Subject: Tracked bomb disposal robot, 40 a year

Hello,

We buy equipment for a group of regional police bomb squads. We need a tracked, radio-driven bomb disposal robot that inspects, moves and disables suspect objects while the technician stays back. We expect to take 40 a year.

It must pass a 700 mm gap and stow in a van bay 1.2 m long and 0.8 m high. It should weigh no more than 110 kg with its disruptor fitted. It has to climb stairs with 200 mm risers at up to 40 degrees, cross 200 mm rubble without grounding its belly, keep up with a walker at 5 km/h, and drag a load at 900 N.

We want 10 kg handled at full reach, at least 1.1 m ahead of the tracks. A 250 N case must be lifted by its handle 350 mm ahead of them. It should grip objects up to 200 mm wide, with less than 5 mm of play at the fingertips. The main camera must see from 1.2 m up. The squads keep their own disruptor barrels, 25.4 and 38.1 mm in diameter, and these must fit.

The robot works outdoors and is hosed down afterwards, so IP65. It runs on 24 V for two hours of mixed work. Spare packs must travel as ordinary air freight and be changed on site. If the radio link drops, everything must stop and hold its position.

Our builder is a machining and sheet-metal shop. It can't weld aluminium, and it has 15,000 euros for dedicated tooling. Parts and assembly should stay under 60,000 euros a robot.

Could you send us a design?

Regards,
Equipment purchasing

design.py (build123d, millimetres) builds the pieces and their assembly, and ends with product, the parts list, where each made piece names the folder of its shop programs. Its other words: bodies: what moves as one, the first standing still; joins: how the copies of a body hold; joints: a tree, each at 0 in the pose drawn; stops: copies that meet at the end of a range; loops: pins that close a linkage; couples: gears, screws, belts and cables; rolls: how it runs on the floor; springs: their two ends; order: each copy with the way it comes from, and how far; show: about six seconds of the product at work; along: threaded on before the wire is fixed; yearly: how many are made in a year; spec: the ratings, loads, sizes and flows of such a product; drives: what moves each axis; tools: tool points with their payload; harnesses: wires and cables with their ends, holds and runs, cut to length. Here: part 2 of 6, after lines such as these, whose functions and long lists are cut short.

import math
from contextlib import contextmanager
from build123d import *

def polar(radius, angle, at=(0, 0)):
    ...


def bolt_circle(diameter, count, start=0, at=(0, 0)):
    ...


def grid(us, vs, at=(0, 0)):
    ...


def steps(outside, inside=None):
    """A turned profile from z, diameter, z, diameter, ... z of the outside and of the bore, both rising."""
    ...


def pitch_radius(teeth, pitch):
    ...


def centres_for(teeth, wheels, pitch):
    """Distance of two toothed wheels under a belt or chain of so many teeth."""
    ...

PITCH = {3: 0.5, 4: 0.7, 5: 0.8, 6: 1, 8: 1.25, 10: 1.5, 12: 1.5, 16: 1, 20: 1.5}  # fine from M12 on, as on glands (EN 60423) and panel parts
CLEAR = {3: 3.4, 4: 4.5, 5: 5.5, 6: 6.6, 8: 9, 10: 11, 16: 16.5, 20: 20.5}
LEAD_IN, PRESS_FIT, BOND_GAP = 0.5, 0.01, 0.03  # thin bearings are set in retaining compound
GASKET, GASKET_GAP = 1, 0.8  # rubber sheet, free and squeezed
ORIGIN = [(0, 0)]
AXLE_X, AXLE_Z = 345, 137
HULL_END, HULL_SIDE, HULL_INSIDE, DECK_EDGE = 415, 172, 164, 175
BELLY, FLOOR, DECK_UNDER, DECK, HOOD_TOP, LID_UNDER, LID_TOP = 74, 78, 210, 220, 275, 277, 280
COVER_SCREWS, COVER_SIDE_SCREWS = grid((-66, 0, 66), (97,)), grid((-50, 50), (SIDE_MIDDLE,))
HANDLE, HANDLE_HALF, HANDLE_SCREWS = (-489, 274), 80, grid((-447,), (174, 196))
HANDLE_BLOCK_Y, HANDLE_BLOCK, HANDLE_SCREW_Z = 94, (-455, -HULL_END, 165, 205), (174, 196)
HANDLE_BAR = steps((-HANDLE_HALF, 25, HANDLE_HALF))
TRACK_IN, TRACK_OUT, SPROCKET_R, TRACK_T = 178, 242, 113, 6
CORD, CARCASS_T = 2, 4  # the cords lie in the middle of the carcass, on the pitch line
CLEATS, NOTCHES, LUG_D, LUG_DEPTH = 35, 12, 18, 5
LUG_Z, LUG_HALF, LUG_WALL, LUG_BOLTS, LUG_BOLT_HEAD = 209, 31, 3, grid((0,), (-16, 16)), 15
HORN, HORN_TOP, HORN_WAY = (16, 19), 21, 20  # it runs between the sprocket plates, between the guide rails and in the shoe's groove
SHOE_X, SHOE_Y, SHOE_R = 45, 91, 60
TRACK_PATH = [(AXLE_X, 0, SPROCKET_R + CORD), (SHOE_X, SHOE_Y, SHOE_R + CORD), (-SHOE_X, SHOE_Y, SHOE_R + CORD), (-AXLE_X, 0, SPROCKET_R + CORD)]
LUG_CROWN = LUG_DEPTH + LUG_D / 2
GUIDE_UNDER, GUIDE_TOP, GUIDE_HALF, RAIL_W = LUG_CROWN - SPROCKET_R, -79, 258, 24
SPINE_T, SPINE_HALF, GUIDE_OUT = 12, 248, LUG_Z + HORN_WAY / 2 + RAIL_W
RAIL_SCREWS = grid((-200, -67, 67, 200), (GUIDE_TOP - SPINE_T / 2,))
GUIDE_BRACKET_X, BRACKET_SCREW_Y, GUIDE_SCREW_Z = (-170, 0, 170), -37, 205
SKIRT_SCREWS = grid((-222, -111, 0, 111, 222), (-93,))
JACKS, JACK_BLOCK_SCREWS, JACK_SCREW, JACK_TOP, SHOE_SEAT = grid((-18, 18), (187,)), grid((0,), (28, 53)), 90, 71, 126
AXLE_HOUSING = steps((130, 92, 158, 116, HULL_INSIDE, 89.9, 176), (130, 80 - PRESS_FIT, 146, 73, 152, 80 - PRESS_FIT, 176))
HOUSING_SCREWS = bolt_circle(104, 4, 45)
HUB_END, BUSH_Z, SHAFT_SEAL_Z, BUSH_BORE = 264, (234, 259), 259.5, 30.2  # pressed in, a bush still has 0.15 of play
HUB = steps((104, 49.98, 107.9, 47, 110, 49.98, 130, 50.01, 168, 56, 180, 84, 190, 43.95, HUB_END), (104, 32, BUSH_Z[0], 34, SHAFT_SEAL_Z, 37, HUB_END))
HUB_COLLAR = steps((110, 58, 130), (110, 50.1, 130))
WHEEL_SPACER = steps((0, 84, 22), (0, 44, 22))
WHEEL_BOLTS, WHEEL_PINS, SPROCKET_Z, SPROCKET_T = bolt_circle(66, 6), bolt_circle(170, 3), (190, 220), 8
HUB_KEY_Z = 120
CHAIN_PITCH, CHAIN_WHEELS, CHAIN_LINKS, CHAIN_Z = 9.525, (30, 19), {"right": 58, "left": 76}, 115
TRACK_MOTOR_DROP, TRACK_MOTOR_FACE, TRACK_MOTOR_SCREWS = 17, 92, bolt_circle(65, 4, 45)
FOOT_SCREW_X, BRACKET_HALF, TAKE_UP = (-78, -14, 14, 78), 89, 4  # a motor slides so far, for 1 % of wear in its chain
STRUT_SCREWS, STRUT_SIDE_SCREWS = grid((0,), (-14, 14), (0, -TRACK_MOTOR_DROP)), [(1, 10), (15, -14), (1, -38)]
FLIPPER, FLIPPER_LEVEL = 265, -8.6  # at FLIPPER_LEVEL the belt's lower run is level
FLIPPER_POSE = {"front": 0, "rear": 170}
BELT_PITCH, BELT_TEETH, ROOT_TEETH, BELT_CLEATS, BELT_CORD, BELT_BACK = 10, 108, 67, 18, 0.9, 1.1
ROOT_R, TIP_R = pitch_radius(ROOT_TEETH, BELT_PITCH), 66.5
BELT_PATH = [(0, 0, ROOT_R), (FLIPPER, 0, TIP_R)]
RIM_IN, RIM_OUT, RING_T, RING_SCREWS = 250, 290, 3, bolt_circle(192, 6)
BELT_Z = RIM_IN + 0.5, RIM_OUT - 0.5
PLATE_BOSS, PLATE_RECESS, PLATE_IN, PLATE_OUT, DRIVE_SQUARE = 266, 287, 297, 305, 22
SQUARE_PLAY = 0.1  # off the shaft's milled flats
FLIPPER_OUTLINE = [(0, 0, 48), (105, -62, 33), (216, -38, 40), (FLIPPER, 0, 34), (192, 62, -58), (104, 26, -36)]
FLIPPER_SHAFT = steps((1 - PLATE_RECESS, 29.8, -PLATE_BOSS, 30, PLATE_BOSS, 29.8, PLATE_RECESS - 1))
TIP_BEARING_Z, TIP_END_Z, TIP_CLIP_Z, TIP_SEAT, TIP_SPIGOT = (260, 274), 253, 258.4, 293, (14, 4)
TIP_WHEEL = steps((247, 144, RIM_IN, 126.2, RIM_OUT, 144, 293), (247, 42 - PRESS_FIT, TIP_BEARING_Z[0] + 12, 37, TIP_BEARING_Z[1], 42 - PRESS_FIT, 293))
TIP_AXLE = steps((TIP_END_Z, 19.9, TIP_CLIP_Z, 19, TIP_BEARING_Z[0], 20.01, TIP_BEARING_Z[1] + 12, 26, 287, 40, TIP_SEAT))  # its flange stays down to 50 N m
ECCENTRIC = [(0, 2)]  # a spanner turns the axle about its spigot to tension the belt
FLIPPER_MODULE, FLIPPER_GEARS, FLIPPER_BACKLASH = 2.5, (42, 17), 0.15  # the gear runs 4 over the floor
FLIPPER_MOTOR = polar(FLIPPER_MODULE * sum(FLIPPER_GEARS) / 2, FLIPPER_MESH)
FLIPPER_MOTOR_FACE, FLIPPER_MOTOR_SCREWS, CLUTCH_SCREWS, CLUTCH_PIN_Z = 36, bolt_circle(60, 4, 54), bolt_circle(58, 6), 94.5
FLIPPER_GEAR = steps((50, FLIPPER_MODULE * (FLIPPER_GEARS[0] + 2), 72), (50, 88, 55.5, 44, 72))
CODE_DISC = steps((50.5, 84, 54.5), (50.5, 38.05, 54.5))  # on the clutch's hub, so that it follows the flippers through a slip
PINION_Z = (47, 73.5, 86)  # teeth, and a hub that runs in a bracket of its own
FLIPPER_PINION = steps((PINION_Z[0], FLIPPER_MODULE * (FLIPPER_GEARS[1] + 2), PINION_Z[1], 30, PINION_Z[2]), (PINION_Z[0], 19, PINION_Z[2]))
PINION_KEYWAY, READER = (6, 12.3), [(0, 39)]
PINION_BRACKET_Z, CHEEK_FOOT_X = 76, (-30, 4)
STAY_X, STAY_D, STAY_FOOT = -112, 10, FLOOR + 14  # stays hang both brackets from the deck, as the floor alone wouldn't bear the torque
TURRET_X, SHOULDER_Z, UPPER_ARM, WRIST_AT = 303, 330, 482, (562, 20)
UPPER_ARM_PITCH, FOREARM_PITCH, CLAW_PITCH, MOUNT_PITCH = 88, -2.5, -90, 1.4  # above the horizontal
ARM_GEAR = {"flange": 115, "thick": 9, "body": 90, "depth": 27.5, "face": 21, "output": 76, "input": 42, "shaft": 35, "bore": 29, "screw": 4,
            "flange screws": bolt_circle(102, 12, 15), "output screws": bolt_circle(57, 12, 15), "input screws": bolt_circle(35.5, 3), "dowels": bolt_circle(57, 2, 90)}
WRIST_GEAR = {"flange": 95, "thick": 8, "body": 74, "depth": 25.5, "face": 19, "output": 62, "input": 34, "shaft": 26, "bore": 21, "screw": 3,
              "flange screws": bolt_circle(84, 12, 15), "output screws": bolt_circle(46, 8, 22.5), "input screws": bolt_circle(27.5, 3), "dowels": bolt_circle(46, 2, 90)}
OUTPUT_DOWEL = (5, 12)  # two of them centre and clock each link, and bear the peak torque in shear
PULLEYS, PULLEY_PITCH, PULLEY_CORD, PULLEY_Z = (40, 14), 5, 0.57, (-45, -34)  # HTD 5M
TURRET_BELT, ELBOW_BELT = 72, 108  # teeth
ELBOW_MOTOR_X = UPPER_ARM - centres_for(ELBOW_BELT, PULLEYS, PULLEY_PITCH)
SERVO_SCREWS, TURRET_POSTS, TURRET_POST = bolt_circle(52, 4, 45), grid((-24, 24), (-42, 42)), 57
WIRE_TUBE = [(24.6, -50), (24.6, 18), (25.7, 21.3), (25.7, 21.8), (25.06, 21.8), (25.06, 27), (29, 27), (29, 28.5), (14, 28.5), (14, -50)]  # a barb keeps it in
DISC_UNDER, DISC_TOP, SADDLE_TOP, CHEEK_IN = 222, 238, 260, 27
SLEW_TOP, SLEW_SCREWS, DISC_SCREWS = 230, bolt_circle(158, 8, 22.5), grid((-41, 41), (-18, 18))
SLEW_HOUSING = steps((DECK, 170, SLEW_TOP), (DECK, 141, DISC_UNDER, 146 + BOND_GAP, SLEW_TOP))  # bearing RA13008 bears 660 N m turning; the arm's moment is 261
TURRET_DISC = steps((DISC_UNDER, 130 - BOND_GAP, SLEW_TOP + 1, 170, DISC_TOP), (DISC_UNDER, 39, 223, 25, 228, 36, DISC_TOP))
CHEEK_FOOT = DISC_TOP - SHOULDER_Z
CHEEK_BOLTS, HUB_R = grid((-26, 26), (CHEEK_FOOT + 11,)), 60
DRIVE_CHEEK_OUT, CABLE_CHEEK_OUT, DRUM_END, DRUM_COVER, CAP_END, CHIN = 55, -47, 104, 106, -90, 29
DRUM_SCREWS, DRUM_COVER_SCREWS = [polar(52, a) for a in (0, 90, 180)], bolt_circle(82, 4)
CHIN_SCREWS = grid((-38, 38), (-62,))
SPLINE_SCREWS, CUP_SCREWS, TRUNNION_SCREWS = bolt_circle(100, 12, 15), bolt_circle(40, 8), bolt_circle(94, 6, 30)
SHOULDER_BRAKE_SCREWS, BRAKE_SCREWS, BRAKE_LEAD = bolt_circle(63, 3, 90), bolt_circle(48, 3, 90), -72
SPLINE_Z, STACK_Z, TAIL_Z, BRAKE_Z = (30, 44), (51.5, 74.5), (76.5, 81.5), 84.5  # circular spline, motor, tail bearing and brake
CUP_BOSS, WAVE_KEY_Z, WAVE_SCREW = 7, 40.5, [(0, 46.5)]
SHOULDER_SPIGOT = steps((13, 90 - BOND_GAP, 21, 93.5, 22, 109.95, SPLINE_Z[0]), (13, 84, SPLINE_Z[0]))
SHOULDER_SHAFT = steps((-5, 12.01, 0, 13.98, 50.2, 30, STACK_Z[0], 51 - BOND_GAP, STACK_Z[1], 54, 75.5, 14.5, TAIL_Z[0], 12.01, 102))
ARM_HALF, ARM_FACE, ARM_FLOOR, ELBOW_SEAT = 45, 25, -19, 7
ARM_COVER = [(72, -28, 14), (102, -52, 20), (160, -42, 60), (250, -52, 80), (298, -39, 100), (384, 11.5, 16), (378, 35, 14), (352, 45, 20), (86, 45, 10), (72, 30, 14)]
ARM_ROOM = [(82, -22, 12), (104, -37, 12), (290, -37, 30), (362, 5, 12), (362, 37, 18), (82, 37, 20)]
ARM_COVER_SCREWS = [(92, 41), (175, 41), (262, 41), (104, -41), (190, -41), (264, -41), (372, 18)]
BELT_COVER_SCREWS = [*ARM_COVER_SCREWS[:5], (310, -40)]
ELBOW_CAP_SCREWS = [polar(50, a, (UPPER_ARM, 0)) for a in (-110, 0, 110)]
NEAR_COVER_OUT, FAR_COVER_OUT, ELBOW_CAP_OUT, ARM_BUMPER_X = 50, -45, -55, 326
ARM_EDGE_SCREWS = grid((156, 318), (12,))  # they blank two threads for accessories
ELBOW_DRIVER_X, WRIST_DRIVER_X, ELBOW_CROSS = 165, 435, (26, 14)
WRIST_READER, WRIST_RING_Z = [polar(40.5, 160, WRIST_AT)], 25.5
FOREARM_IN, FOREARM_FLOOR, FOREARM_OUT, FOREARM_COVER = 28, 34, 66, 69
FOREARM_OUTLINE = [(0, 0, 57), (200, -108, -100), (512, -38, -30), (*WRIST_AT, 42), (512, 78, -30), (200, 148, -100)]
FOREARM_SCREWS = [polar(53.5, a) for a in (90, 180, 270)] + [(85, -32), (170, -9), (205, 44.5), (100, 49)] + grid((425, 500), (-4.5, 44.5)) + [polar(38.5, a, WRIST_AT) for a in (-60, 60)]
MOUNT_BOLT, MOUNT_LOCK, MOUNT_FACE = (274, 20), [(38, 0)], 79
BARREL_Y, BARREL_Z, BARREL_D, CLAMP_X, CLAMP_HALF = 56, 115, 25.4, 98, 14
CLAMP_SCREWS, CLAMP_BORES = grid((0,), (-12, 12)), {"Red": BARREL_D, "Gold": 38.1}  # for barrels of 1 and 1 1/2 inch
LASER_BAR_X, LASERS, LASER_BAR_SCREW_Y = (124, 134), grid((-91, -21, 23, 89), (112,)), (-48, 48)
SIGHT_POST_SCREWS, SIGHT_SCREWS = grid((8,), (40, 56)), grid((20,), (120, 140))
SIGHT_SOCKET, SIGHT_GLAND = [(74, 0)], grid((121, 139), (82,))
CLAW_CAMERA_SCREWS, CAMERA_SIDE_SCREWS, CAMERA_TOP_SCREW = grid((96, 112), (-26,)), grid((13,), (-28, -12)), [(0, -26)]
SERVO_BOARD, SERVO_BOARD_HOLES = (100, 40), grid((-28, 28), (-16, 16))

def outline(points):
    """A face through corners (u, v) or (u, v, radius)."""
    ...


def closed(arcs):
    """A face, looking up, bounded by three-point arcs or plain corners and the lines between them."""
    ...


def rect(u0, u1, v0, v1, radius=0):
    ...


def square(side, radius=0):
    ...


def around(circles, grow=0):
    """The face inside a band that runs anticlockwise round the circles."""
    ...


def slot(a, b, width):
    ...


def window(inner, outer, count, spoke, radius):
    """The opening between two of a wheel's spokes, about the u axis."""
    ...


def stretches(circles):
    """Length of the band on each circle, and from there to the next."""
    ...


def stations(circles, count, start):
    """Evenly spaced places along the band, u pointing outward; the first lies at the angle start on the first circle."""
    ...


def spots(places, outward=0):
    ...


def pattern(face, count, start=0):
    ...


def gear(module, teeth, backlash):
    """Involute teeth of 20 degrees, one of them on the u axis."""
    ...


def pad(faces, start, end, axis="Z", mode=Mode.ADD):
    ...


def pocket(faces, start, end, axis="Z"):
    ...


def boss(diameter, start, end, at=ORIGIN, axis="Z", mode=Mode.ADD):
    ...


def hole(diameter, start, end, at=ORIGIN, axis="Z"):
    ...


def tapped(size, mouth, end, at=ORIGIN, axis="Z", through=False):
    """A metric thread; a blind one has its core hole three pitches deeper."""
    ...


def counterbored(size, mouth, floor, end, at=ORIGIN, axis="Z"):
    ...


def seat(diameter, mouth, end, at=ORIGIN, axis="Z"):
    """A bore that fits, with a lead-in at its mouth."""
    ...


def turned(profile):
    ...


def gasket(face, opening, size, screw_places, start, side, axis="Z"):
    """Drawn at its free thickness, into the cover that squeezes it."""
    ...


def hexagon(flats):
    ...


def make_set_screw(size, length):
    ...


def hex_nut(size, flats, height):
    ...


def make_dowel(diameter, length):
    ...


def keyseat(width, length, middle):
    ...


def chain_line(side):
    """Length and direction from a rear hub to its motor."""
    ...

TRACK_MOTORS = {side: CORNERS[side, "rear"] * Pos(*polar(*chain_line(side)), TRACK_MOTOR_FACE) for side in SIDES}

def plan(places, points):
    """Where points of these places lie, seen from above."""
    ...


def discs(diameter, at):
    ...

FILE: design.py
def make_drive_camera():
    with BuildPart() as piece:
        pad(square(40, 3), -34, 0)
        boss(32, 0, 7)
        hole(26, 7, 6)
        hole(3, 0, -6, grid((-16, 16), (-16, 16)))
        hole(3, -20, -13, CAMERA_SIDE_SCREWS, "Y")
        hole(4, 20, 12, CAMERA_TOP_SCREW, "X")
    return piece.part


def make_thumb_screw():
    return plain_turning(steps((-6, 4, 0, 8, 9, 14, 17)))


def make_handle_cheek():
    with BuildPart() as piece:
        pad(outline([(-HULL_END, 148), (-HULL_END, 207), (-448, 207, 12), (HANDLE[0] + 12, HANDLE[1] + 16, 14), (HANDLE[0] - 18, HANDLE[1] + 16, 14),
                     (-492, 195, 30), (-446, 148, 20)]), -4, 4, "Y")
        hole(CLEAR[8], -4, 4, [HANDLE], "Y")
        hole(CLEAR[6], -4, 4, HANDLE_SCREWS, "Y")
    return piece.part


def make_handle_block():
    with BuildPart() as piece:
        pad(rect(*HANDLE_BLOCK), -6, 6, "Y")
        tapped(6, -6, 6, HANDLE_SCREWS, "Y", through=True)
        tapped(6, -HULL_END, -HULL_END - 14, grid((0,), HANDLE_SCREW_Z), "X")
    return piece.part


def make_handle_bar():
    with BuildPart() as piece:
        turned(HANDLE_BAR)
        for s in (-1, 1):
            tapped(8, s * HANDLE_HALF, s * (HANDLE_HALF - 15))
    return piece.part


# ======================================== Tracks ========================================
def lug_phase():
    """The angle of a lug on the wheel at +X, with a lug in the middle of the lower run."""
    pitch = sum(map(sum, stretches(TRACK_PATH))) / CLEATS
    return math.degrees((9 * pitch - AXLE_X) / TRACK_PATH[0][2]) - 90


def lug_places():
    """On the carcass's inner face, with Z inward and Y across the track."""
    return [place * Location(Plane((-CORD, 0, LUG_Z), (0, 1, 0), (-1, 0, 0))) for place in stations(TRACK_PATH, CLEATS, lug_phase())]


def lug_bolts(diameter, low, high):
    """A cylinder on each of the lugs' bolts, between two heights above the carcass's inner face."""
    return [place * Pos(*at, -high) * Solid.make_cylinder(diameter / 2, high - low) for place in lug_places() for at in LUG_BOLTS]


def track_lug():
    """A hollow nylon arch that the sprockets drive and the rails slide on, with its guide horn."""
    arch = lambda r, foot: closed([[(r, foot)], [polar(r, a, (0, LUG_DEPTH)) for a in (0, 90, 180)], [(-r, foot)]])
    with BuildPart() as lug:
        pad(arch(LUG_D / 2, -1), -LUG_HALF, LUG_HALF, "Y")
        extrude(rect(-HORN[0] / 2, HORN[0] / 2, -HORN[1] / 2, HORN[1] / 2, 5), HORN_TOP, taper=3)
        for s in (-1, 1):
            pocket(arch(LUG_D / 2 - LUG_WALL, 2), s * LUG_HALF, s * 21, "Y")
    return lug.part


def make_track_carcass(sockets=True):
    """The corded belt as its maker supplies it, with the lugs bolted on; the bolts' flat heads lie flush with the tread."""
    lug = track_lug()
    with BuildPart() as piece:
        add(lug_bolts(LUG_BOLT_HEAD, CORD, TRACK_T + 1))
        pad(around(TRACK_PATH, TRACK_T - CORD), TRACK_IN, TRACK_OUT, mode=Mode.INTERSECT)
        pad(around(TRACK_PATH, CARCASS_T - CORD), TRACK_IN, TRACK_OUT)
        pocket(around(TRACK_PATH, -CORD), TRACK_IN, TRACK_OUT)
        add([place * lug for place in lug_places()])
        if sockets:
            add(lug_bolts(4, CARCASS_T, TRACK_T + 1), mode=Mode.SUBTRACT)
    return piece.part


def make_main_track():
    """The tread, vulcanised onto the carcass."""
    tread = AXLE_Z - SPROCKET_R - CORD
    with BuildPart() as piece:
        pad(around(TRACK_PATH, TRACK_T - CORD), TRACK_IN, TRACK_OUT)
        pad([place * outline([(1, -14), (tread, -4.5, 2), (tread, 4.5, 2), (1, 14)]) for place in stations(TRACK_PATH, 2 * CLEATS, lug_phase())[1::2]], TRACK_IN, TRACK_OUT)
        pocket(around(TRACK_PATH, CARCASS_T - CORD), TRACK_IN, TRACK_OUT)
        add(lug_bolts(LUG_BOLT_HEAD, CORD, TRACK_T + 1), mode=Mode.SUBTRACT)
    return piece.part


def make_sprocket_plate():
    r = SPROCKET_R - LUG_DEPTH
    with BuildPart() as piece:
        boss(2 * SPROCKET_R, 0, SPROCKET_T)
        pocket(pattern(around([(r, 0, LUG_D / 2 + 1.2), (r + 16, 0, LUG_D / 2 + 7)]), NOTCHES), 0, SPROCKET_T)
        pocket(pattern(window(46, 86, 6, 16, 8), 6, 30), 0, SPROCKET_T)
        hole(44.3, 0, SPROCKET_T)
        hole(CLEAR[6], 0, SPROCKET_T, WHEEL_BOLTS)
        hole(10, 0, SPROCKET_T, WHEEL_PINS)
    return piece.part


def plain_turning(profile):
    with BuildPart() as piece:
        turned(profile)
    return piece.part


def make_wheel_spacer():
    with BuildPart() as piece:
        turned(WHEEL_SPACER)
        hole(CLEAR[6], 0, 22, WHEEL_BOLTS)
    return piece.part


def make_axle_housing():  # seats for two 6010 bearings and a seal
    with BuildPart() as piece:
        turned(AXLE_HOUSING)
        hole(CLEAR[5], 158, HULL_INSIDE, HOUSING_SCREWS)
    return piece.part


def make_hub():
    with BuildPart() as piece:
        turned(HUB)
        tapped(6, 190, 180, WHEEL_BOLTS, through=True)
        pocket(keyseat(8, 16, HUB_KEY_Z), 25, 21, "X")
    return piece.part


def make_hub_collar():
    return plain_turning(HUB_COLLAR)


def make_hub_seal():
    return plain_turning(steps((0, 80.3, 8), (0, 72, 4, 55.4, 8)))


def make_shaft_seal():
    return plain_turning(steps((0, 37.2, 4), (0, 35, 2, 29.6, 4)))


def make_thrust_washer():
    return plain_turning(steps((0, 44, 1.5), (0, 30.4, 1.5)))


def circlip(groove, outside, thickness):
    with BuildPart() as piece:
        boss(outside, 0, thickness)
        hole(groove, 0, thickness)
        pocket(rect(0, outside, -3, 3), 0, thickness)
    return piece.part


def make_hub_circlip():
    return circlip(47, 57, 2)


def make_tip_circlip():
    with BuildPart() as piece:
        boss(23.2, 0, 1.2, [(0, 0.5)])
        pad(rect(-5.8, 5.8, -12.4, -5, 1), 0, 1.2)
        hole(19, 0, 1.2)
        pocket(rect(-1.8, 1.8, -14, 0), 0, 1.2)
        hole(2, 0, 1.2, grid((-3.8, 3.8), (-10.6,)))  # for the pliers
    return piece.part


def make_shaft_bush():
    return plain_turning(steps((BUSH_Z[0], 34.05, BUSH_Z[1]), (BUSH_Z[0], BUSH_BORE, BUSH_Z[1])))


def make_track_guide():
    """One of the two rails; z = 0 lies on the spine."""
    with BuildPart() as piece:
        pad(outline([(24 - GUIDE_HALF, GUIDE_UNDER, 40), (GUIDE_HALF - 24, GUIDE_UNDER, 40), (GUIDE_HALF, GUIDE_UNDER + 7, 3), (GUIDE_HALF - 8, GUIDE_TOP, 3),
                     (8 - GUIDE_HALF, GUIDE_TOP, 3), (-GUIDE_HALF, GUIDE_UNDER + 7, 3)]), 0, RAIL_W)
        counterbored(4, RAIL_W, 16, 0, RAIL_SCREWS)
        tapped(5, RAIL_W, RAIL_W - 15, SKIRT_SCREWS)
    return piece.part


def make_guide_spine():
    with BuildPart() as piece:
        pad(rect(-SPINE_HALF, SPINE_HALF, GUIDE_TOP - SPINE_T, GUIDE_TOP), LUG_Z - HORN_WAY / 2, LUG_Z + HORN_WAY / 2)
        tapped(4, LUG_Z - HORN_WAY / 2, LUG_Z + HORN_WAY / 2, RAIL_SCREWS, through=True)
        tapped(6, GUIDE_TOP, GUIDE_TOP - SPINE_T, grid(GUIDE_BRACKET_X, (GUIDE_SCREW_Z,)), "Y", through=True)
    return piece.part


def make_guide_skirt():
    with BuildPart() as piece:
        pad(outline([(-228, -110, 10), (228, -110, 10), (250, -84, 4), (-250, -84, 4)]), GUIDE_OUT, GUIDE_OUT + 3)
        hole(CLEAR[5], GUIDE_OUT, GUIDE_OUT + 3, SKIRT_SCREWS)
    return piece.part


def make_guide_bracket():
    with BuildPart() as piece:
        pad(outline([(GUIDE_TOP, DECK_EDGE + 1), (-57, DECK_EDGE + 1, 4), (-51, HULL_SIDE), (-24, HULL_SIDE), (-24, 182, 4), (GUIDE_TOP + 9, 215, 4), (GUIDE_TOP, 215)]), -13, 13, "X")
        pocket(rect(-8.5, 8.5, 180.5, 230, 8), -24, GUIDE_TOP + 6, "Y")
        counterbored(6, 186, 180, HULL_SIDE, [(0, BRACKET_SCREW_Y)])
        hole(CLEAR[6], GUIDE_TOP, GUIDE_TOP + 6, [(0, GUIDE_SCREW_Z)], "Y")
    return piece.part


def make_jack_block():
    with BuildPart() as piece:
        pad(rect(-29, 29, 15, JACK_TOP, 4), HULL_SIDE, 196)
        counterbored(6, 196, 189, HULL_SIDE, JACK_BLOCK_SCREWS)
        tapped(10, JACK_TOP, 15, JACKS, "Y", through=True)
    return piece.part


def make_jack_screw():
    return make_set_screw(10, JACK_SCREW)


def make_lock_nut():
    return hex_nut(10, 16, 5)


def make_track_shoe():
    top = SHOE_Y + SHOE_R - LUG_CROWN
    with BuildPart() as piece:
        pad(outline([(-78, top - 5, 6), (-62, 108, 12), (62, 108, 12), (78, top - 5, 6), (SHOE_X, top, 40), (-SHOE_X, top, 40)]), TRACK_IN, 232)
        pocket(rect(-80, 80, LUG_Z - HORN_WAY / 2, LUG_Z + HORN_WAY / 2), top, top - 13, "Y")
        hole(10.3, 108, SHOE_SEAT, JACKS, "Y")
    return piece.part


def motor_seat(pilot, motor_screws, size, at=(0, 0)):
    seat(pilot, 0, 10, [at])
    counterbored(size, 10, 5, 0, [(at[0] + u, at[1] + v) for u, v in motor_screws])


def make_track_motor_bracket():  # it holds the face of one motor and the tail of the other
    sole, face, out = FLOOR - AXLE_Z, TRACK_MOTOR_FACE, TRACK_MOTOR_FACE + 10
    apart = TRACK_MOTORS["left"].position.X - TRACK_MOTORS["right"].position.X
    slots = lambda width, x, at=ORIGIN: [Pos(x + u, v - TRACK_MOTOR_DROP) * slot((-TAKE_UP, 0), (TAKE_UP, 0), width) for u, v in at]
    with BuildPart() as piece:
        pad(outline([(-BRACKET_HALF, sole), (BRACKET_HALF, sole), (BRACKET_HALF, 25, 36), (-BRACKET_HALF, 25, 20)]), face, out)
        pocket(slots(50.1, -apart / 2) + slots(CLEAR[6], -apart / 2, TRACK_MOTOR_SCREWS) + slots(70.1, apart / 2), face, out)
        counterbored(6, face, face + 6.2, out, STRUT_SCREWS)
        tapped(6, sole, sole + 10, grid(FOOT_SCREW_X, (face + 5,)), "Y")
        tapped(4, sole, sole + 8, COVER_SCREWS, "Y")
    return piece.part


def make_drive_strut():  # leads the chain's pull into the hull side, and passes between the chain's runs
    low, high = -TRACK_MOTOR_DROP - 20, -TRACK_MOTOR_DROP + 21
    with BuildPart() as piece:
        pad(outline([(low, TRACK_MOTOR_FACE + 10), (high, TRACK_MOTOR_FACE + 10), (high, 130, 10), (17, 143, 3), (17, HULL_INSIDE), (-45, HULL_INSIDE), (-45, 143, 3), (low, 135, 10)]), -6, 21, "X")
        tapped(6, TRACK_MOTOR_FACE + 10, TRACK_MOTOR_FACE + 24, STRUT_SCREWS)
        tapped(6, HULL_INSIDE, HULL_INSIDE - 14, STRUT_SIDE_SCREWS)
    return piece.part


def gear_motor(profile, shaft, size, at):
    """The case of a round gear motor; its face is z = 0."""
    with BuildPart() as piece:
        turned(profile)
        hole(shaft + 0.1, -8, 10)
        hole(size, 0, -2.4 * size, at)
    return piece.part


def keyed_shaft(diameter, end, width, length, middle, depth):
    with BuildPart() as piece:
        turned(steps((-7.9, diameter, end)))
        pocket(keyseat(width, length, middle), diameter / 2, diameter / 2 - depth, "X")
    return piece.part


def make_track_motor():
    return gear_motor(steps((-190, 70, -158, 80, -66, 76, -60, 80, 0, 49.97, 5)), 19, 6, TRACK_MOTOR_SCREWS)


def make_track_motor_shaft():
    return keyed_shaft(19, 40, 6, 16, HUB_KEY_Z - TRACK_MOTOR_FACE, 3.5)


def chain_wheel(teeth, hub, bore, width, depth):
    r = pitch_radius(teeth, CHAIN_PITCH)
    boss(2 * r + 6, CHAIN_Z - 2.6, CHAIN_Z + 2.6)
    pocket(pattern(around([(r, 0, 3.25), (r + 5, 0, 5)]), teeth), CHAIN_Z - 3, CHAIN_Z + 3)
    boss(hub, 110, 130)
    hole(bore, 110, 130)
    pocket(rect(0, bore / 2 + depth, -width / 2, width / 2), 110, 130)


def make_hub_sprocket():
    with BuildPart() as piece:
        chain_wheel(CHAIN_WHEELS[0], 66, 50, 8, 3.3)
    return piece.part


def make_motor_sprocket():
    with BuildPart() as piece:
        chain_wheel(CHAIN_WHEELS[1], 40, 19.02, 6, 2.8)
        hole(5, 12, 20, [(0, 123)], "X")
    return piece.part


def chain_path(side):
    return [(0, 0, pitch_radius(CHAIN_WHEELS[0], CHAIN_PITCH)), (chain_line(side)[0], 0, pitch_radius(CHAIN_WHEELS[1], CHAIN_PITCH))]


def chain_phase(side):
    """How far the hub's sprocket stands past a roller on the line of centres."""
    return (hub_angle(side, "rear") - chain_line(side)[1]) % (360 / CHAIN_WHEELS[0])


def chain(side):
    path = chain_path(side)
    with BuildPart() as piece:
        for s in (-1, 1):
            pad(around(path, 4.1), CHAIN_Z + s * 2.9, CHAIN_Z + s * 5.4)
        pocket(around(path, -4.1), CHAIN_Z - 6, CHAIN_Z + 6)
        boss(6.35, CHAIN_Z - 2.9, CHAIN_Z + 2.9, spots(stations(path, CHAIN_LINKS[side], 180 + chain_phase(side))))
    return piece.part


def make_right_chain():
    return chain("right")


def make_left_chain():
    return chain("left")


# ======================================== Flippers ========================================
def flipper_angle(side, end):
    raised = FLIPPER_LEVEL + FLIPPER_POSE[end]
    return raised if (side == "right") == (end == "front") else 180 - raised


def hub_angle(side, end):
    """The turn of a hub at which both the flipper belt's teeth and the track's lugs lie in their gaps."""
    lug = lug_phase() if (side == "right") == (end == "front") else 180 - lug_phase()
    turns = [flipper_angle(side, end) + 180 + 360 * k / ROOT_TEETH for k in range(ROOT_TEETH)]
    return min(turns, key=lambda turn: abs(math.remainder(turn - lug, 360 / NOTCHES)))


def make_toothed_belt():
    with BuildPart() as piece:
        pad(around(BELT_PATH, BELT_BACK), *BELT_Z)
        pocket(around(BELT_PATH, -BELT_CORD), *BELT_Z)
        tooth = closed([[polar(2.8, a, (-0.6, 0)) for a in (90, 180, 270)]])
        pad([place * tooth for place in stations(BELT_PATH, BELT_TEETH, 180)], *BELT_Z)
    return piece.part


def make_flipper_belt():
    """The tread, vulcanised onto the toothed belt."""
    with BuildPart() as piece:
        pad(around(BELT_PATH, 3), *BELT_Z)
        cleat = outline([(1, -11), (15, -4, 2), (15, 4, 2), (1, 11)])
        pad([place * cleat for place in stations(BELT_PATH, BELT_CLEATS, 180)], *BELT_Z)
        pocket(around(BELT_PATH, BELT_BACK), *BELT_Z)
    return piece.part


def lobed(radius, lobe):
    """A round opening that leaves a lobe of metal at each screw of a flange ring."""
    fillet_r, screw_r = 6.5, math.hypot(*RING_SCREWS[0])
    r = radius - fillet_r
    off = math.degrees(math.acos((r * r + screw_r ** 2 - (lobe + fillet_r) ** 2) / (2 * r * screw_r)))
    centre = polar(r, off)
    meet = math.degrees(math.atan2(centre[1], centre[0] - screw_r))
    arcs = []
    for a in range(0, 360, 60):
        arcs += [[polar(fillet_r, a - t, polar(r, a - off)) for t in (off, (off + meet - 180) / 2, meet - 180)],
                 [polar(lobe, a + t, polar(screw_r, a)) for t in (-meet, 180, meet)],
                 [polar(fillet_r, a + t, polar(r, a + off)) for t in (meet - 180, (off + meet - 180) / 2, off)],
                 [polar(radius, a + t) for t in (off, 30, 60 - off)]]
    return closed(arcs)


def make_root_wheel():
    with BuildPart() as piece:
        boss(2 * (ROOT_R - BELT_CORD), RIM_IN, RIM_OUT)
        hole(6.6, RIM_IN, RIM_OUT, bolt_circle(2 * ROOT_R - 0.6, ROOT_TEETH))
        pocket(lobed(99, 6), RIM_OUT, RIM_IN + 8)
        pocket(pattern(window(44, 88, 6, 9, 7), 6, 30), RIM_IN, RIM_IN + 8)
        seat(44, RIM_IN, RIM_IN + 8)
        hole(CLEAR[6], RIM_IN, RIM_IN + 8, WHEEL_BOLTS)
        tapped(4, RIM_IN, RIM_IN + 9, RING_SCREWS)
        tapped(4, RIM_OUT, RIM_OUT - 9, RING_SCREWS)
        dirt_holes = [Plane((*polar(92, a + t), z), z_dir=(*polar(1, a + t), 0)) for a in range(0, 360, 60) for t in (14, 25, 35, 46) for z in (267, 281)]
        add([Solid.make_cylinder(5, 16, plane) for plane in dirt_holes], mode=Mode.SUBTRACT)
    return piece.part


def make_flange_ring():
    with BuildPart() as piece:
        boss(228, 0, RING_T)
        pocket(lobed(100, 6), 0, RING_T)
        hole(CLEAR[4], 0, RING_T, RING_SCREWS)
    return piece.part


def make_tip_wheel():
    with BuildPart() as piece:
        turned(TIP_WHEEL)
        dish = Face(Wire.make_circle(58), [Wire.make_circle(27)])
        pocket(dish, 247, 267)
        pocket(dish, 293, 273)
        pocket(pattern(window(31, 56, 4, 9, 6.5), 4, 45), 267, 273)
    return piece.part


def make_tip_axle():
    with BuildPart() as piece:
        turned(TIP_AXLE)
        pocket(Face(Wire.make_circle(15), [hexagon(17).outer_wire()]), TIP_END_Z, TIP_END_Z + 3.5)
        hole(8.5, TIP_END_Z, TIP_SEAT, ECCENTRIC)
        hole(TIP_SPIGOT[0], TIP_SEAT, TIP_SEAT - TIP_SPIGOT[1], ECCENTRIC)
    return piece.part


def make_flipper_washer():
    with BuildPart() as piece:
        boss(40, 0, 3)
        hole(CLEAR[8], 0, 3)
    return piece.part


def make_flipper_plate(broached=True):
    spigot, top = [(FLIPPER, ECCENTRIC[0][1])], TIP_SEAT - TIP_SPIGOT[1] + 0.2
    with BuildPart() as piece:
        pad(around(FLIPPER_OUTLINE), PLATE_IN, PLATE_OUT)
        boss(96, PLATE_BOSS, PLATE_IN)
        boss(40, TIP_SEAT, PLATE_IN, [(FLIPPER, 0)])
        boss(TIP_SPIGOT[0] - 0.03, top, TIP_SEAT, spigot)
        seat(88, PLATE_OUT, PLATE_RECESS)
        pocket(square(DRIVE_SQUARE) if broached else discs(DRIVE_SQUARE - 0.5, ORIGIN), PLATE_BOSS, PLATE_RECESS)
        tapped(8, top, 300, spigot, through=True)
        hole(8 - PITCH[8], 300, 302.2, spigot)
        pocket([slot((x, 50), (x + 24, -110), 2.4) for x in (56, 96, 136, 176, 216)], PLATE_OUT, PLATE_OUT - 0.4)
    return piece.part


def make_mirrored_flipper_plate(broached=True):
    plate = make_flipper_plate(broached)
    with BuildPart() as piece:
        mirror(plate, Plane.XZ)
    return piece.part


def make_flipper_shaft():
    end = -FLIPPER_SHAFT[0][1]
    with BuildPart() as piece:
        turned(FLIPPER_SHAFT)
        for s in (-1, 1):
            pocket(Face(Wire.make_circle(20), [square(DRIVE_SQUARE - SQUARE_PLAY).outer_wire()]), s * PLATE_BOSS, s * end)
            tapped(8, s * end, s * (end - 18))
        hole(10, -15, 15, [(0, CLUTCH_PIN_Z)], "Y")
    return piece.part


def gear_cheek(upper):
    """A plate that stands on the floor, with a toe for its stay."""
    sole, toe = FLOOR - AXLE_Z, STAY_FOOT - AXLE_Z
    pad(outline([(STAY_X + 9.5, toe, 3), (STAY_X - 5.5, toe), (STAY_X - 5.5, sole), (14, sole), *upper, (STAY_X + 6, FLIPPER_MOTOR[1] + 30, 14), (STAY_X + 6, toe + 22, 20)]), 0, 10)
    hole(6.2, sole, toe, [(STAY_X, 5)], "Y")
    tapped(6, sole, sole + 10, grid(CHEEK_FOOT_X, (5,)), "Y")


def make_flipper_bracket():
    with BuildPart() as piece:
        gear_cheek([(26, -20, 10), (26, 12, 10), (8, 48, 6), (-7, 48, 6), (-24, 14, 12)])
        motor_seat(40, FLIPPER_MOTOR_SCREWS, 5, FLIPPER_MOTOR)
        seat(34, 0, 10)
        tapped(8, 0, 10, READER, through=True)
    return piece.part


def make_pinion_bracket():
    with BuildPart() as piece:
        gear_cheek([(14, -42, 3), (-44, -42, 42), (-44, FLIPPER_MOTOR[1] + 30, 5)])
        seat(34, 0, 10, [FLIPPER_MOTOR])
    return piece.part


def make_stay():
    with BuildPart() as piece:
        boss(STAY_D, STAY_FOOT, DECK_UNDER)
        tapped(6, STAY_FOOT, STAY_FOOT + 14)
        tapped(6, DECK_UNDER, DECK_UNDER - 14)
    return piece.part


def make_clutch_pin():
    return make_dowel(10.06, 40)  # over its three ridges, which aren't drawn


def make_bracket_bush():
    return plain_turning(steps((-10, 34.05, 0, 42, 2), (-10, BUSH_BORE, 2)))


def make_outboard_bush():
    return plain_turning(steps((-10, 34.05, 0, 42, 2), (-10, 30.11, 2)))


def make_flipper_motor():
    return gear_motor(steps((-143, 56, -126, 68, -82, 72, 0, 39.97, 5)), 19, 5, FLIPPER_MOTOR_SCREWS)


def make_flipper_motor_shaft():
    return keyed_shaft(19 - BOND_GAP, 42, 6, 28, 26, 3.5 - BOND_GAP / 2)


def make_flipper_gear():
    with BuildPart() as piece:
        turned(FLIPPER_GEAR)
        pad(gear(FLIPPER_MODULE, FLIPPER_GEARS[0], FLIPPER_BACKLASH), 48, 74, mode=Mode.INTERSECT)
        tapped(6, 72, 55.5, CLUTCH_SCREWS, through=True)
    return piece.part


def make_flipper_pinion():  # keyway to DIN 6885
    with BuildPart() as piece:
        turned(FLIPPER_PINION)
        pocket(Face(Wire.make_circle(30), [gear(FLIPPER_MODULE, FLIPPER_GEARS[1], FLIPPER_BACKLASH).outer_wire()]), *PINION_Z[:2])
        pocket(rect(0, PINION_KEYWAY[1], -PINION_KEYWAY[0] / 2, PINION_KEYWAY[0] / 2), *PINION_Z[::2])
    return piece.part


def make_slip_clutch():
    """The flange, which the gear drives."""
    with BuildPart() as piece:
        turned(steps((56, 43.96, 72, 80, 88), (56, 38.05, 88)))
        hole(CLEAR[6], 72, 88, CLUTCH_SCREWS)
    return piece.part


def make_slip_clutch_hub():
    with BuildPart() as piece:
        turned(steps((CODE_DISC[0][1], 38, 88, 44, 101), (CODE_DISC[0][1], 30.05, 101)))
        hole(10, -22, 22, [(0, CLUTCH_PIN_Z)], "Y")
    return piece.part


def make_code_disc():
    return plain_turning(CODE_DISC)


def make_angle_ring():
    return plain_turning(steps((0, 84, 1.5), (0, 70, 1.5)))


def make_wrist_angle_ring():
    return plain_turning(steps((0, 88, 1.5), (0, WRIST_GEAR["body"] + BOND_GAP, 1.5)))


def make_angle_reader():
    with BuildPart() as piece:
        boss(8, -12, 0)
        pad(hexagon(11), 0, 6)
    return piece.part


# ======================================== Joint drives ========================================
def reducer_housing(unit):
    with BuildPart() as piece:
        turned(steps((-unit["depth"], unit["body"] - 0.03, 0, unit["flange"], unit["thick"], unit["body"] - 0.03, unit["face"] - 1),
                     (-unit["depth"], unit["input"] + 0.1, unit["thick"], unit["output"] + 0.1, unit["face"] - 1)))
        hole(CLEAR[unit["screw"]], 0, unit["thick"], unit["flange screws"])
    return piece.part


def reducer_output(unit):
    with BuildPart() as piece:
        turned(steps((unit["thick"] + 0.05, unit["output"], unit["face"]), (unit["thick"] + 0.05, unit["shaft"] + 0.1, unit["face"])))
        hole(4, unit["face"], unit["face"] - 8, unit["output screws"])
        hole(OUTPUT_DOWEL[0], unit["face"], unit["face"] - OUTPUT_DOWEL[1] / 2, unit["dowels"])
    return piece.part


def reducer_input(unit):
    end = -unit["depth"] - 6
    with BuildPart() as piece:
        turned(steps((end, unit["input"] - 0.02, unit["thick"] - 0.05, unit["shaft"], unit["face"]), (end, unit["bore"], unit["face"])))
        hole(3, end, end + 7, unit["input screws"])
    return piece.part


def make_arm_reducer():
    return reducer_housing(ARM_GEAR)

def make_arm_reducer_output():
    return reducer_output(ARM_GEAR)


def make_arm_reducer_input():
    return reducer_input(ARM_GEAR)


def make_wrist_reducer():
    return reducer_housing(WRIST_GEAR)


def make_wrist_reducer_output():
    return reducer_output(WRIST_GEAR)


def make_wrist_reducer_input():
    return reducer_input(WRIST_GEAR)


def pulley_teeth(teeth, start, end):
    r = pitch_radius(teeth, PULLEY_PITCH) - PULLEY_CORD
    boss(2 * r, start, end)
    pocket(pattern(around([(r - 0.5, 0, 1.7), (r + 2, 0, 2.1)]), teeth), start, end)


def make_joint_pulley():
    with BuildPart() as piece:
        pulley_teeth(PULLEYS[0], *PULLEY_Z)
        boss(48, PULLEY_Z[1], -30)
        seat(ARM_GEAR["input"], -30, -33.5)
        hole(27, PULLEY_Z[0], -33.5)
        counterbored(3, PULLEY_Z[0], PULLEY_Z[0] + 3.5, -33.5, ARM_GEAR["input screws"])
    return piece.part


def make_motor_pulley():
    with BuildPart() as piece:
        pulley_teeth(PULLEYS[1], -5, 5)
        for s in (-1, 1):
            boss(26, s * 5, s * 6)
        hole(8, -6, 6)
        pad(rect(3.5, 4.5, -3, 3), -6, 6)
        hole(3, 0, 12, axis="X")
    return piece.part


def joint_belt(teeth):
    path = [(0, 0, pitch_radius(PULLEYS[0], PULLEY_PITCH)), (centres_for(teeth, PULLEYS, PULLEY_PITCH), 0, pitch_radius(PULLEYS[1], PULLEY_PITCH))]
    with BuildPart() as piece:
        pad(around(path, 1.2), -4.5, 4.5)
        pocket(around(path, -PULLEY_CORD), -4.5, 4.5)
        boss(3, -4.5, 4.5, spots(stations(path, teeth, 180), -1.1))
    return piece.part


def make_turret_belt():
    return joint_belt(TURRET_BELT)


def make_elbow_belt():
    return joint_belt(ELBOW_BELT)


def make_servo_motor():
    return gear_motor(steps((-64, 44, -56, 56, -34, 68, 0, 20, 2)), 8, 4, SERVO_SCREWS)


def flatted_shaft(diameter, flat, end):
    with BuildPart() as piece:
        boss(diameter, -7.9, end)
        pocket(rect(diameter / 2 - 0.5, diameter, -diameter, diameter), flat, end)
    return piece.part


def make_servo_motor_shaft():
    return flatted_shaft(7.96, 6, 19.5)


def make_wire_tube():
    return plain_turning(WIRE_TUBE)


def make_split_grommet():
    return plain_turning(steps((20.5, 14, 28.5, 18, 30), (20.5, 7, 30)))


def belt_slots(start, end, x=0):
    """The motor slides in these to tension its belt."""
    pocket([slot((x + u - 1.5, v), (x + u + 1.5, v), CLEAR[4]) for u, v in SERVO_SCREWS] + [slot((x - 1.5, 0), (x + 1.5, 0), 20.4)], start, end)


def make_turret_motor_plate():
    with BuildPart() as piece:
        pad(rect(-32, 32, -50, 50, 8), 0, 4)
        belt_slots(0, 4)
        hole(CLEAR[5], 0, 4, TURRET_POSTS)
    return piece.part


def make_motor_spacer():
    return plain_turning(steps((0, 10, TURRET_POST), (0, 5.3, TURRET_POST)))


def stator(outside, bore, start, end, winding):
    with BuildPart() as piece:
        boss(outside - 0.04, start, end)
        boss(outside - 5, start - winding, end + winding)
        hole(bore, start - winding, end + winding)
    return piece.part


def make_shoulder_stator():
    return stator(85, 63, *STACK_Z, 5.5)


def make_shoulder_rotor():
    return plain_turning(steps((STACK_Z[0], 61.8, STACK_Z[1]), (STACK_Z[0], 51, STACK_Z[1])))


def make_wrist_stator():
    return stator(60, 43, -32.5, -22.5, 4.5)


def make_wrist_rotor():
    return plain_turning(steps((-32.5, 41.8, -22.5), (-32.5, 33, -22.5)))


def make_shoulder_brake():
    with BuildPart() as piece:
        turned(steps((0, 71, 19), (0, 27, 2, 55, 5, 27, 19)))
        counterbored(3, 19, 16, 0, SHOULDER_BRAKE_SCREWS)
    return piece.part


def make_wrist_brake():
    with BuildPart() as piece:
        turned(steps((0, 56, 12), (0, 27, 2, 41, 5, 27, 12)))
        hole(CLEAR[3], 0, 12, BRAKE_SCREWS)
    return piece.part


def brake_disc(diameter, bore):
    with BuildPart() as piece:
        turned(steps((1, 26, 2.1, diameter, 4.9, 26, 11), (1, bore, 11)))
        pad(rect(bore / 2 - 0.5, bore / 2 + 1, -4, 4), 1, 11)
    return piece.part


def make_shoulder_brake_disc():
    return brake_disc(54, 12.02)


def make_wrist_brake_disc():
    return brake_disc(40, 21)


def make_circular_spline():
    with BuildPart() as piece:
        turned(steps((SPLINE_Z[0], 109.97, SPLINE_Z[1]), (SPLINE_Z[0], 81.4, SPLINE_Z[1])))
        hole(CLEAR[5], *SPLINE_Z, SPLINE_SCREWS)
    return piece.part


def make_flexspline():
    with BuildPart() as piece:
        turned(steps((0, 51.97, 4, 81.2, 43), (0, 26, CUP_BOSS, 79.2, 43)))
        hole(CLEAR[8], 0, CUP_BOSS, CUP_SCREWS)
    return piece.part


def make_wave_generator():
    with BuildPart() as piece:
        turned(steps((31, 79.1, 43, 31.4, 50.2), (31, 14, 50.2)))
        pocket(rect(0, 9.3, -2.5, 2.5), 31, 50.2)
        hole(4, 9, 16, WAVE_SCREW, "X")
    return piece.part


def make_shoulder_spigot():
    with BuildPart() as piece:
        turned(SHOULDER_SPIGOT)
        tapped(5, SPLINE_Z[0], 22, SPLINE_SCREWS, through=True)
    return piece.part


def make_shoulder_shaft():
    with BuildPart() as piece:
        turned(SHOULDER_SHAFT)
        pocket(keyseat(5, 16, WAVE_KEY_Z), 7, 4, "X")
        pocket(rect(-8, 8, BRAKE_Z + 0.5, DRUM_END), 7, 5.48, "X")
    return piece.part


# ======================================== Turret ========================================
def output_face(unit, face, floor, at=ORIGIN, tube=25):
    """Clears the spinning shaft of a hollow reducer, and takes its wire tube."""
    hole(unit["shaft"] + 4, face, face + 1, at)
    hole(tube, face, floor, at)
    hole(OUTPUT_DOWEL[0], face, floor, plan([Pos(*at[0])], unit["dowels"]))


def make_turret_disc():
    with BuildPart() as piece:
        turned(TURRET_DISC)
        counterbored(4, DISC_TOP, DISC_UNDER + 10, DISC_UNDER, ARM_GEAR["output screws"])
        tapped(6, DISC_TOP, DISC_UNDER, DISC_SCREWS, through=True)
        hole(OUTPUT_DOWEL[0], DISC_UNDER, DISC_TOP, ARM_GEAR["dowels"])
    return piece.part


def make_slew_housing():
    with BuildPart() as piece:
        turned(SLEW_HOUSING)
        tapped(5, DECK, SLEW_TOP, SLEW_SCREWS, through=True)
    return piece.part


def make_turret_saddle():
    with BuildPart() as piece:
        pad(outline([(-48, DISC_TOP), (-13, DISC_TOP), (-13, SADDLE_TOP - 3, 6.5), (13, SADDLE_TOP - 3, 6.5), (13, DISC_TOP), (48, DISC_TOP),
                     (48, SADDLE_TOP), (-48, SADDLE_TOP)]), -CHEEK_IN, CHEEK_IN, "Y")
        counterbored(6, SADDLE_TOP, DISC_TOP + 13, DISC_TOP, DISC_SCREWS)
        for s in (-1, 1):
            tapped(10, s * CHEEK_IN, s * (CHEEK_IN - 19), [(x, y + SHOULDER_Z) for x, y in CHEEK_BOLTS], "Y")
    return piece.part


def cheek(inside, outside):
    foot = [(-50, CHEEK_FOOT), (-11, CHEEK_FOOT), (-11, CHEEK_FOOT + 20, 6.5), (11, CHEEK_FOOT + 20, 6.5), (11, CHEEK_FOOT), (50, CHEEK_FOOT)]
    pad(outline([*foot, (HUB_R, -20, 40), (HUB_R, HUB_R, HUB_R), (-HUB_R, HUB_R, HUB_R), (-HUB_R, -20, 40)]), inside, outside)
    counterbored(10, outside, inside + math.copysign(9, inside), inside, CHEEK_BOLTS)


def make_drive_cheek():
    with BuildPart() as piece:
        cheek(CHEEK_IN, DRIVE_CHEEK_OUT)
        seat(110, CHEEK_IN, SPLINE_Z[1])
        seat(85, DRIVE_CHEEK_OUT, SPLINE_Z[1])  # the stator centres the drum
        counterbored(5, DRIVE_CHEEK_OUT, 48, SPLINE_Z[1], SPLINE_SCREWS)
        tapped(4, DRIVE_CHEEK_OUT, DRIVE_CHEEK_OUT - 8.1, DRUM_SCREWS)
        tapped(4, DRIVE_CHEEK_OUT, DRIVE_CHEEK_OUT - 12, CHIN_SCREWS)
    return piece.part


def make_cable_cheek():
    with BuildPart() as piece:
        cheek(-CHEEK_IN, CABLE_CHEEK_OUT)
        hole(106, -CHEEK_IN, -30)
        seat(65 + BOND_GAP, -30, -38)  # bearing 6810 meets no shoulder here, and finds its own place as the cheek is bolted up
        hole(61, -38, CABLE_CHEEK_OUT)
        tapped(8, -39, -30, READER, through=True)
        hole(14, CABLE_CHEEK_OUT, -39, READER)
        tapped(4, CABLE_CHEEK_OUT, CABLE_CHEEK_OUT + 12, DRUM_SCREWS + CHIN_SCREWS)
    return piece.part


def drum(face, end):
    """A round cap on a cheek, with a chin that covers the wires."""
    s = math.copysign(1, face)
    boss(112, face, face + 5 * s)
    boss(96, face, end)
    pad(rect(-44, 44, CHEEK_FOOT + 0.1, 0, 4), face, face + CHIN * s)
    hole(CLEAR[4], face, face + 5 * s, DRUM_SCREWS)
    hole(CLEAR[4], face, face + CHIN * s, CHIN_SCREWS)


def blend_chin(piece):
    """Rounds the inside corners between chin and drum for the cutter."""
    fillet([e for e in piece.edges().filter_by(Axis.Z) if abs(abs(e.center().X) - 44) < 0.01 and -50 < e.center().Y < -5], 7)


def make_motor_drum():
    with BuildPart() as piece:
        drum(DRIVE_CHEEK_OUT, DRUM_END)
        blend_chin(piece)
        hole(85, DRIVE_CHEEK_OUT, STACK_Z[1])
        hole(82, STACK_Z[1], TAIL_Z[0])
        pocket(Face(Wire.make_circle(41), [Wire.make_circle(15)]), TAIL_Z[0], 80.5)
        pocket(rect(-20, 20, CHEEK_FOOT + 3, -26, 6.5), DRIVE_CHEEK_OUT, 80.5)
        seat(21 + BOND_GAP, *TAIL_Z)  # bearing 6801
        hole(18, TAIL_Z[1], BRAKE_Z)
        hole(74, BRAKE_Z, DRUM_END)
        pocket(slot(polar(33, BRAKE_LEAD), polar(41, BRAKE_LEAD), 9), DRUM_END, 80.5)
        tapped(3, BRAKE_Z, 80.5, SHOULDER_BRAKE_SCREWS, through=True)
        tapped(3, DRUM_END, DRUM_END - 7, DRUM_COVER_SCREWS)
    return piece.part


def make_drum_cover():
    with BuildPart() as piece:
        boss(95, DRUM_END, DRUM_COVER)
        hole(CLEAR[3], DRUM_END, DRUM_COVER, DRUM_COVER_SCREWS)
    return piece.part


def make_cable_drum():
    with BuildPart() as piece:
        drum(CABLE_CHEEK_OUT, CAP_END)
        blend_chin(piece)
        hole(90, CABLE_CHEEK_OUT, CAP_END + 3)
        pocket(rect(-16, 16, CHEEK_FOOT + 3, -26, 6.5), CABLE_CHEEK_OUT, CABLE_CHEEK_OUT - CHIN + 3)
    return piece.part


# ======================================== Upper arm and forearm ========================================
def keyhole(radius, half, end, corner=6.5, neck=6.5):
    """A circle with a tongue along +u."""
    u = math.sqrt((radius + neck) ** 2 - (half + neck) ** 2) + 0.2
    return [(0, 0, radius), (u, -half - neck, -neck), (end - corner, corner - half, corner), (end - corner, half - corner, corner), (u, half + neck, -neck)]


def make_upper_arm():
    elbow, waist = [(UPPER_ARM, 0)], ARM_HALF + 20
    with BuildPart() as piece:
        pad(around([(0, 0, HUB_R), (47, -waist, -20), (UPPER_ARM - 47, -waist, -20), (UPPER_ARM, 0, HUB_R), (UPPER_ARM - 47, waist, -20), (47, waist, -20)]), -ARM_FACE, ARM_FACE)
        # Shoulder: seats for the crossed roller bearing, the flexspline and bearing 6801
        hole(112, ARM_FACE, 21)
        seat(106 + BOND_GAP, 21, 13)
        hole(101, 13, 2)
        seat(52, 2, 0)
        seat(21 + BOND_GAP, 0, -5)
        hole(18, -5, -7)
        pocket(around(keyhole(53, 17, 104)), -ARM_FACE, -21)
        pocket(around(keyhole(40, 11, 98)), -21, -13)
        pocket(rect(34, 98, -11, 11, 6.5), -13, -8)
        tapped(8, 0, -13, CUP_SCREWS, through=True)
        tapped(4, -21, -11, TRUNNION_SCREWS)
        # Room for the elbow's driver and motor
        pocket(outline(ARM_ROOM), ARM_FACE, ARM_FLOOR)
        pocket(rect(380, 426, -32, 32, 10), -ARM_FACE, 20)
        belt_slots(-ARM_FACE, ARM_FLOOR, ELBOW_MOTOR_X)
        pocket(slot((330, 10), (348, 10), 18), -ARM_FACE, ARM_FLOOR)
        tapped(3, -ARM_FACE, ARM_FLOOR, plan([Pos(ELBOW_DRIVER_X, 0)], SERVO_BOARD_HOLES), through=True)
        tapped(3, ARM_FACE, ARM_FACE - 7, ARM_COVER_SCREWS)
        tapped(3, -ARM_FACE, 7 - ARM_FACE, BELT_COVER_SCREWS + ELBOW_CAP_SCREWS)
        tapped(6, ARM_HALF, 37, [(ARM_BUMPER_X, 12)], "Y", through=True)
        tapped(6, -ARM_HALF, 10 - ARM_HALF, ARM_EDGE_SCREWS, "Y")
        # Elbow: seat for the reducer
        hole(ARM_GEAR["flange"] + 0.4, ARM_FACE, ELBOW_SEAT, elbow)
        seat(ARM_GEAR["body"], ELBOW_SEAT, -ARM_FACE, elbow)
        tapped(4, ELBOW_SEAT, ELBOW_SEAT - 9, plan([Pos(UPPER_ARM, 0)], ARM_GEAR["flange screws"]))
    return piece.part


def make_trunnion():
    with BuildPart() as piece:
        pad(around(keyhole(53, 17, 104), -0.05), -21, -ARM_FACE)
        boss(54, -ARM_FACE, -30)
        boss(50.01, -30, -37)  # bearing 6810
        seat(38, -37, -21)
        hole(CLEAR[4], -21, -ARM_FACE, TRUNNION_SCREWS)
    return piece.part


def make_arm_gasket():
    return gasket(outline(ARM_COVER), outline(ARM_ROOM), 3, ARM_COVER_SCREWS, ARM_FACE, 1)


def make_arm_cover():
    with BuildPart() as piece:
        pad(outline(ARM_COVER), ARM_FACE + GASKET_GAP, NEAR_COVER_OUT)
        pocket(outline(ARM_ROOM), ARM_FACE, NEAR_COVER_OUT - 2.5)
        hole(CLEAR[3], ARM_FACE, NEAR_COVER_OUT, ARM_COVER_SCREWS)
    return piece.part


def cap(radius, half, end, corner):
    return Pos(UPPER_ARM, 0) * Rot(0, 0, 180) * around(keyhole(radius, half, UPPER_ARM - end, corner, 10))


def belt_cover_outlines():
    return [outline([*ARM_COVER[:3], (282, -52, 80), (340, -39, 30), (370, -39), (370, 39), (360, 39, 20), (340, 45, 20), *ARM_COVER[-2:]]), cap(55, 39, 318, 14), cap(45, 36, 88, 20)]


def make_belt_gasket():
    *faces, room = belt_cover_outlines()
    return gasket(faces, room, 3, BELT_COVER_SCREWS + ELBOW_CAP_SCREWS, -ARM_FACE, -1)


def make_belt_cover():
    side, elbow, room = belt_cover_outlines()
    with BuildPart() as piece:
        pad(side, -ARM_FACE - GASKET_GAP, FAR_COVER_OUT)
        pad(elbow, -ARM_FACE - GASKET_GAP, ELBOW_CAP_OUT)
        pocket(room, -ARM_FACE, FAR_COVER_OUT + 2.5)
        pocket(cap(45, 36, 321, 11), -ARM_FACE, ELBOW_CAP_OUT + 2.5)
        hole(CLEAR[3], -ARM_FACE, ELBOW_CAP_OUT, BELT_COVER_SCREWS + ELBOW_CAP_SCREWS)
    return piece.part


def make_arm_bumper():
    return plain_turning([(6, -7), (6, 0), (16, 0), (12, 10), (0, 10), (0, -7)])


def make_forearm():
    x, y = MOUNT_BOLT
    with BuildPart() as piece:
        pad(around(FOREARM_OUTLINE), FOREARM_IN, FOREARM_OUT)
        # The pocket passes over a solid block that takes the tool mount's bolts
        block = [(x - 25, 7.5, 15.5), (x - 8, 21.5, -1), (x + 40, 21.5, -1), (x + 57, 7.5, 15.5)]
        pocket(around([*FOREARM_OUTLINE[:2], *block, *FOREARM_OUTLINE[2:]], -7), FOREARM_OUT, FOREARM_FLOOR)
        pocket(Face(around(FOREARM_OUTLINE, 1).outer_wire(), [around(FOREARM_OUTLINE, -8).outer_wire()]), FOREARM_OUT, FOREARM_OUT - GASKET_GAP)
        output_face(ARM_GEAR, FOREARM_IN, FOREARM_FLOOR)
        output_face(WRIST_GEAR, FOREARM_IN, FOREARM_FLOOR, [WRIST_AT], 16.1)
        hole(CLEAR[4], FOREARM_IN, FOREARM_FLOOR, ARM_GEAR["output screws"] + plan([Pos(*WRIST_AT)], WRIST_GEAR["output screws"]))
        tapped(3, FOREARM_OUT, FOREARM_OUT - 7, FOREARM_SCREWS)
        tapped(3, FOREARM_IN, FOREARM_FLOOR, plan([Pos(WRIST_DRIVER_X, WRIST_AT[1])], SERVO_BOARD_HOLES), through=True)
        tapped(8, FOREARM_IN, FOREARM_FLOOR, WRIST_READER, through=True)
        tapped(12, FOREARM_OUT, FOREARM_OUT - 21, [MOUNT_BOLT])
        tapped(6, FOREARM_OUT, FOREARM_OUT - 14, mount_lock())
    return piece.part


def mount_lock():
    return plan([Pos(*MOUNT_BOLT) * Rot(0, 0, MOUNT_PITCH - FOREARM_PITCH)], MOUNT_LOCK)


def make_forearm_gasket():  # it lies on the rim; the tool mount is clamped on metal
    return gasket(around(FOREARM_OUTLINE), around(FOREARM_OUTLINE, -7), 3, FOREARM_SCREWS, FOREARM_OUT - GASKET_GAP, 1)


def make_forearm_cover():
    with BuildPart() as piece:
        pad(around(FOREARM_OUTLINE), FOREARM_OUT, FOREARM_COVER)
        hole(CLEAR[3], FOREARM_OUT, FOREARM_COVER, FOREARM_SCREWS)
        hole(13, FOREARM_OUT, FOREARM_COVER, [MOUNT_BOLT])
        hole(CLEAR[6], FOREARM_OUT, FOREARM_COVER, mount_lock())
        hole(CLEAR[16], FOREARM_OUT, FOREARM_COVER, plan([Pos(*MOUNT_BOLT) * Rot(0, 0, MOUNT_PITCH - FOREARM_PITCH)], SIGHT_SOCKET))
        reach = ELBOW_CROSS[0] - ELBOW_CROSS[1] / 2
        for bar in pattern(slot((-reach, 0), (reach, 0), ELBOW_CROSS[1]), 4)[:2]:
            pocket(bar, FOREARM_COVER, FOREARM_COVER - 1)
    return piece.part


# ======================================== Tool mount ========================================
def make_mount_plate():
    with BuildPart() as piece:
        pad(outline([(-49, -20, 8), (3, -67, 12), (46, -76, 20), (LASER_BAR_X[1] + 2, -76, 5), (LASER_BAR_X[1] + 2, 76, 5), (70, 76, 10), (56, 64, 10), (0, 64, 8), (-49, 20, 8)]),
            FOREARM_COVER, MOUNT_FACE)
        hole(12.5, FOREARM_COVER, MOUNT_FACE)
        hole(CLEAR[6], FOREARM_COVER, MOUNT_FACE, MOUNT_LOCK)
        hole(CLEAR[5], FOREARM_COVER, MOUNT_FACE, plan([Pos(CLAMP_X, s * BARREL_Y) for s in (-1, 1)], CLAMP_SCREWS))
        hole(CLEAR[4], FOREARM_COVER, MOUNT_FACE, grid((sum(LASER_BAR_X) / 2,), LASER_BAR_SCREW_Y))
        tapped(4, FOREARM_COVER, MOUNT_FACE, SIGHT_POST_SCREWS, through=True)
        hole(22, FOREARM_COVER, MOUNT_FACE, SIGHT_SOCKET)
    return piece.part


def make_mount_bolt():
    with BuildPart() as piece:
        turned(steps((-30, 12, 0, 32, 3)))
        pad(hexagon(22), 3, 11)
    return piece.part


def make_sight_socket():
    return plain_turning(steps((-9, 16, 0, 20, 3, 14, 13)))


def clamp_ear(bore):
    return [(0, round(bore / 2) + 16)]


def barrel_clamp(bore):
    foot, r = MOUNT_FACE - BARREL_Z, round(bore / 2) + 8
    half = [(18, foot), (18, -r - 1, 4.5), (r, -r / 2, 12), (r, r / 2, 14), (10, r, 4.5), (10, r + 14, 2)]
    with BuildPart() as piece:
        pad(outline(half + [(-y, *rest) for y, *rest in half[::-1]]), -CLAMP_HALF, CLAMP_HALF, "X")
        seat(bore, -CLAMP_HALF, CLAMP_HALF, axis="X")
        pocket(rect(-2.2, 2.2, 0, r + 14), -CLAMP_HALF, CLAMP_HALF, "X")
        hole(CLEAR[6], -12, 0, clamp_ear(bore), "Y")
        tapped(6, 12, 0, clamp_ear(bore), "Y", through=True)
        tapped(5, foot, foot + 12, CLAMP_SCREWS)
    return piece.part


def make_red_barrel_clamp():
    return barrel_clamp(CLAMP_BORES["Red"])


def make_gold_barrel_clamp():
    return barrel_clamp(CLAMP_BORES["Gold"])
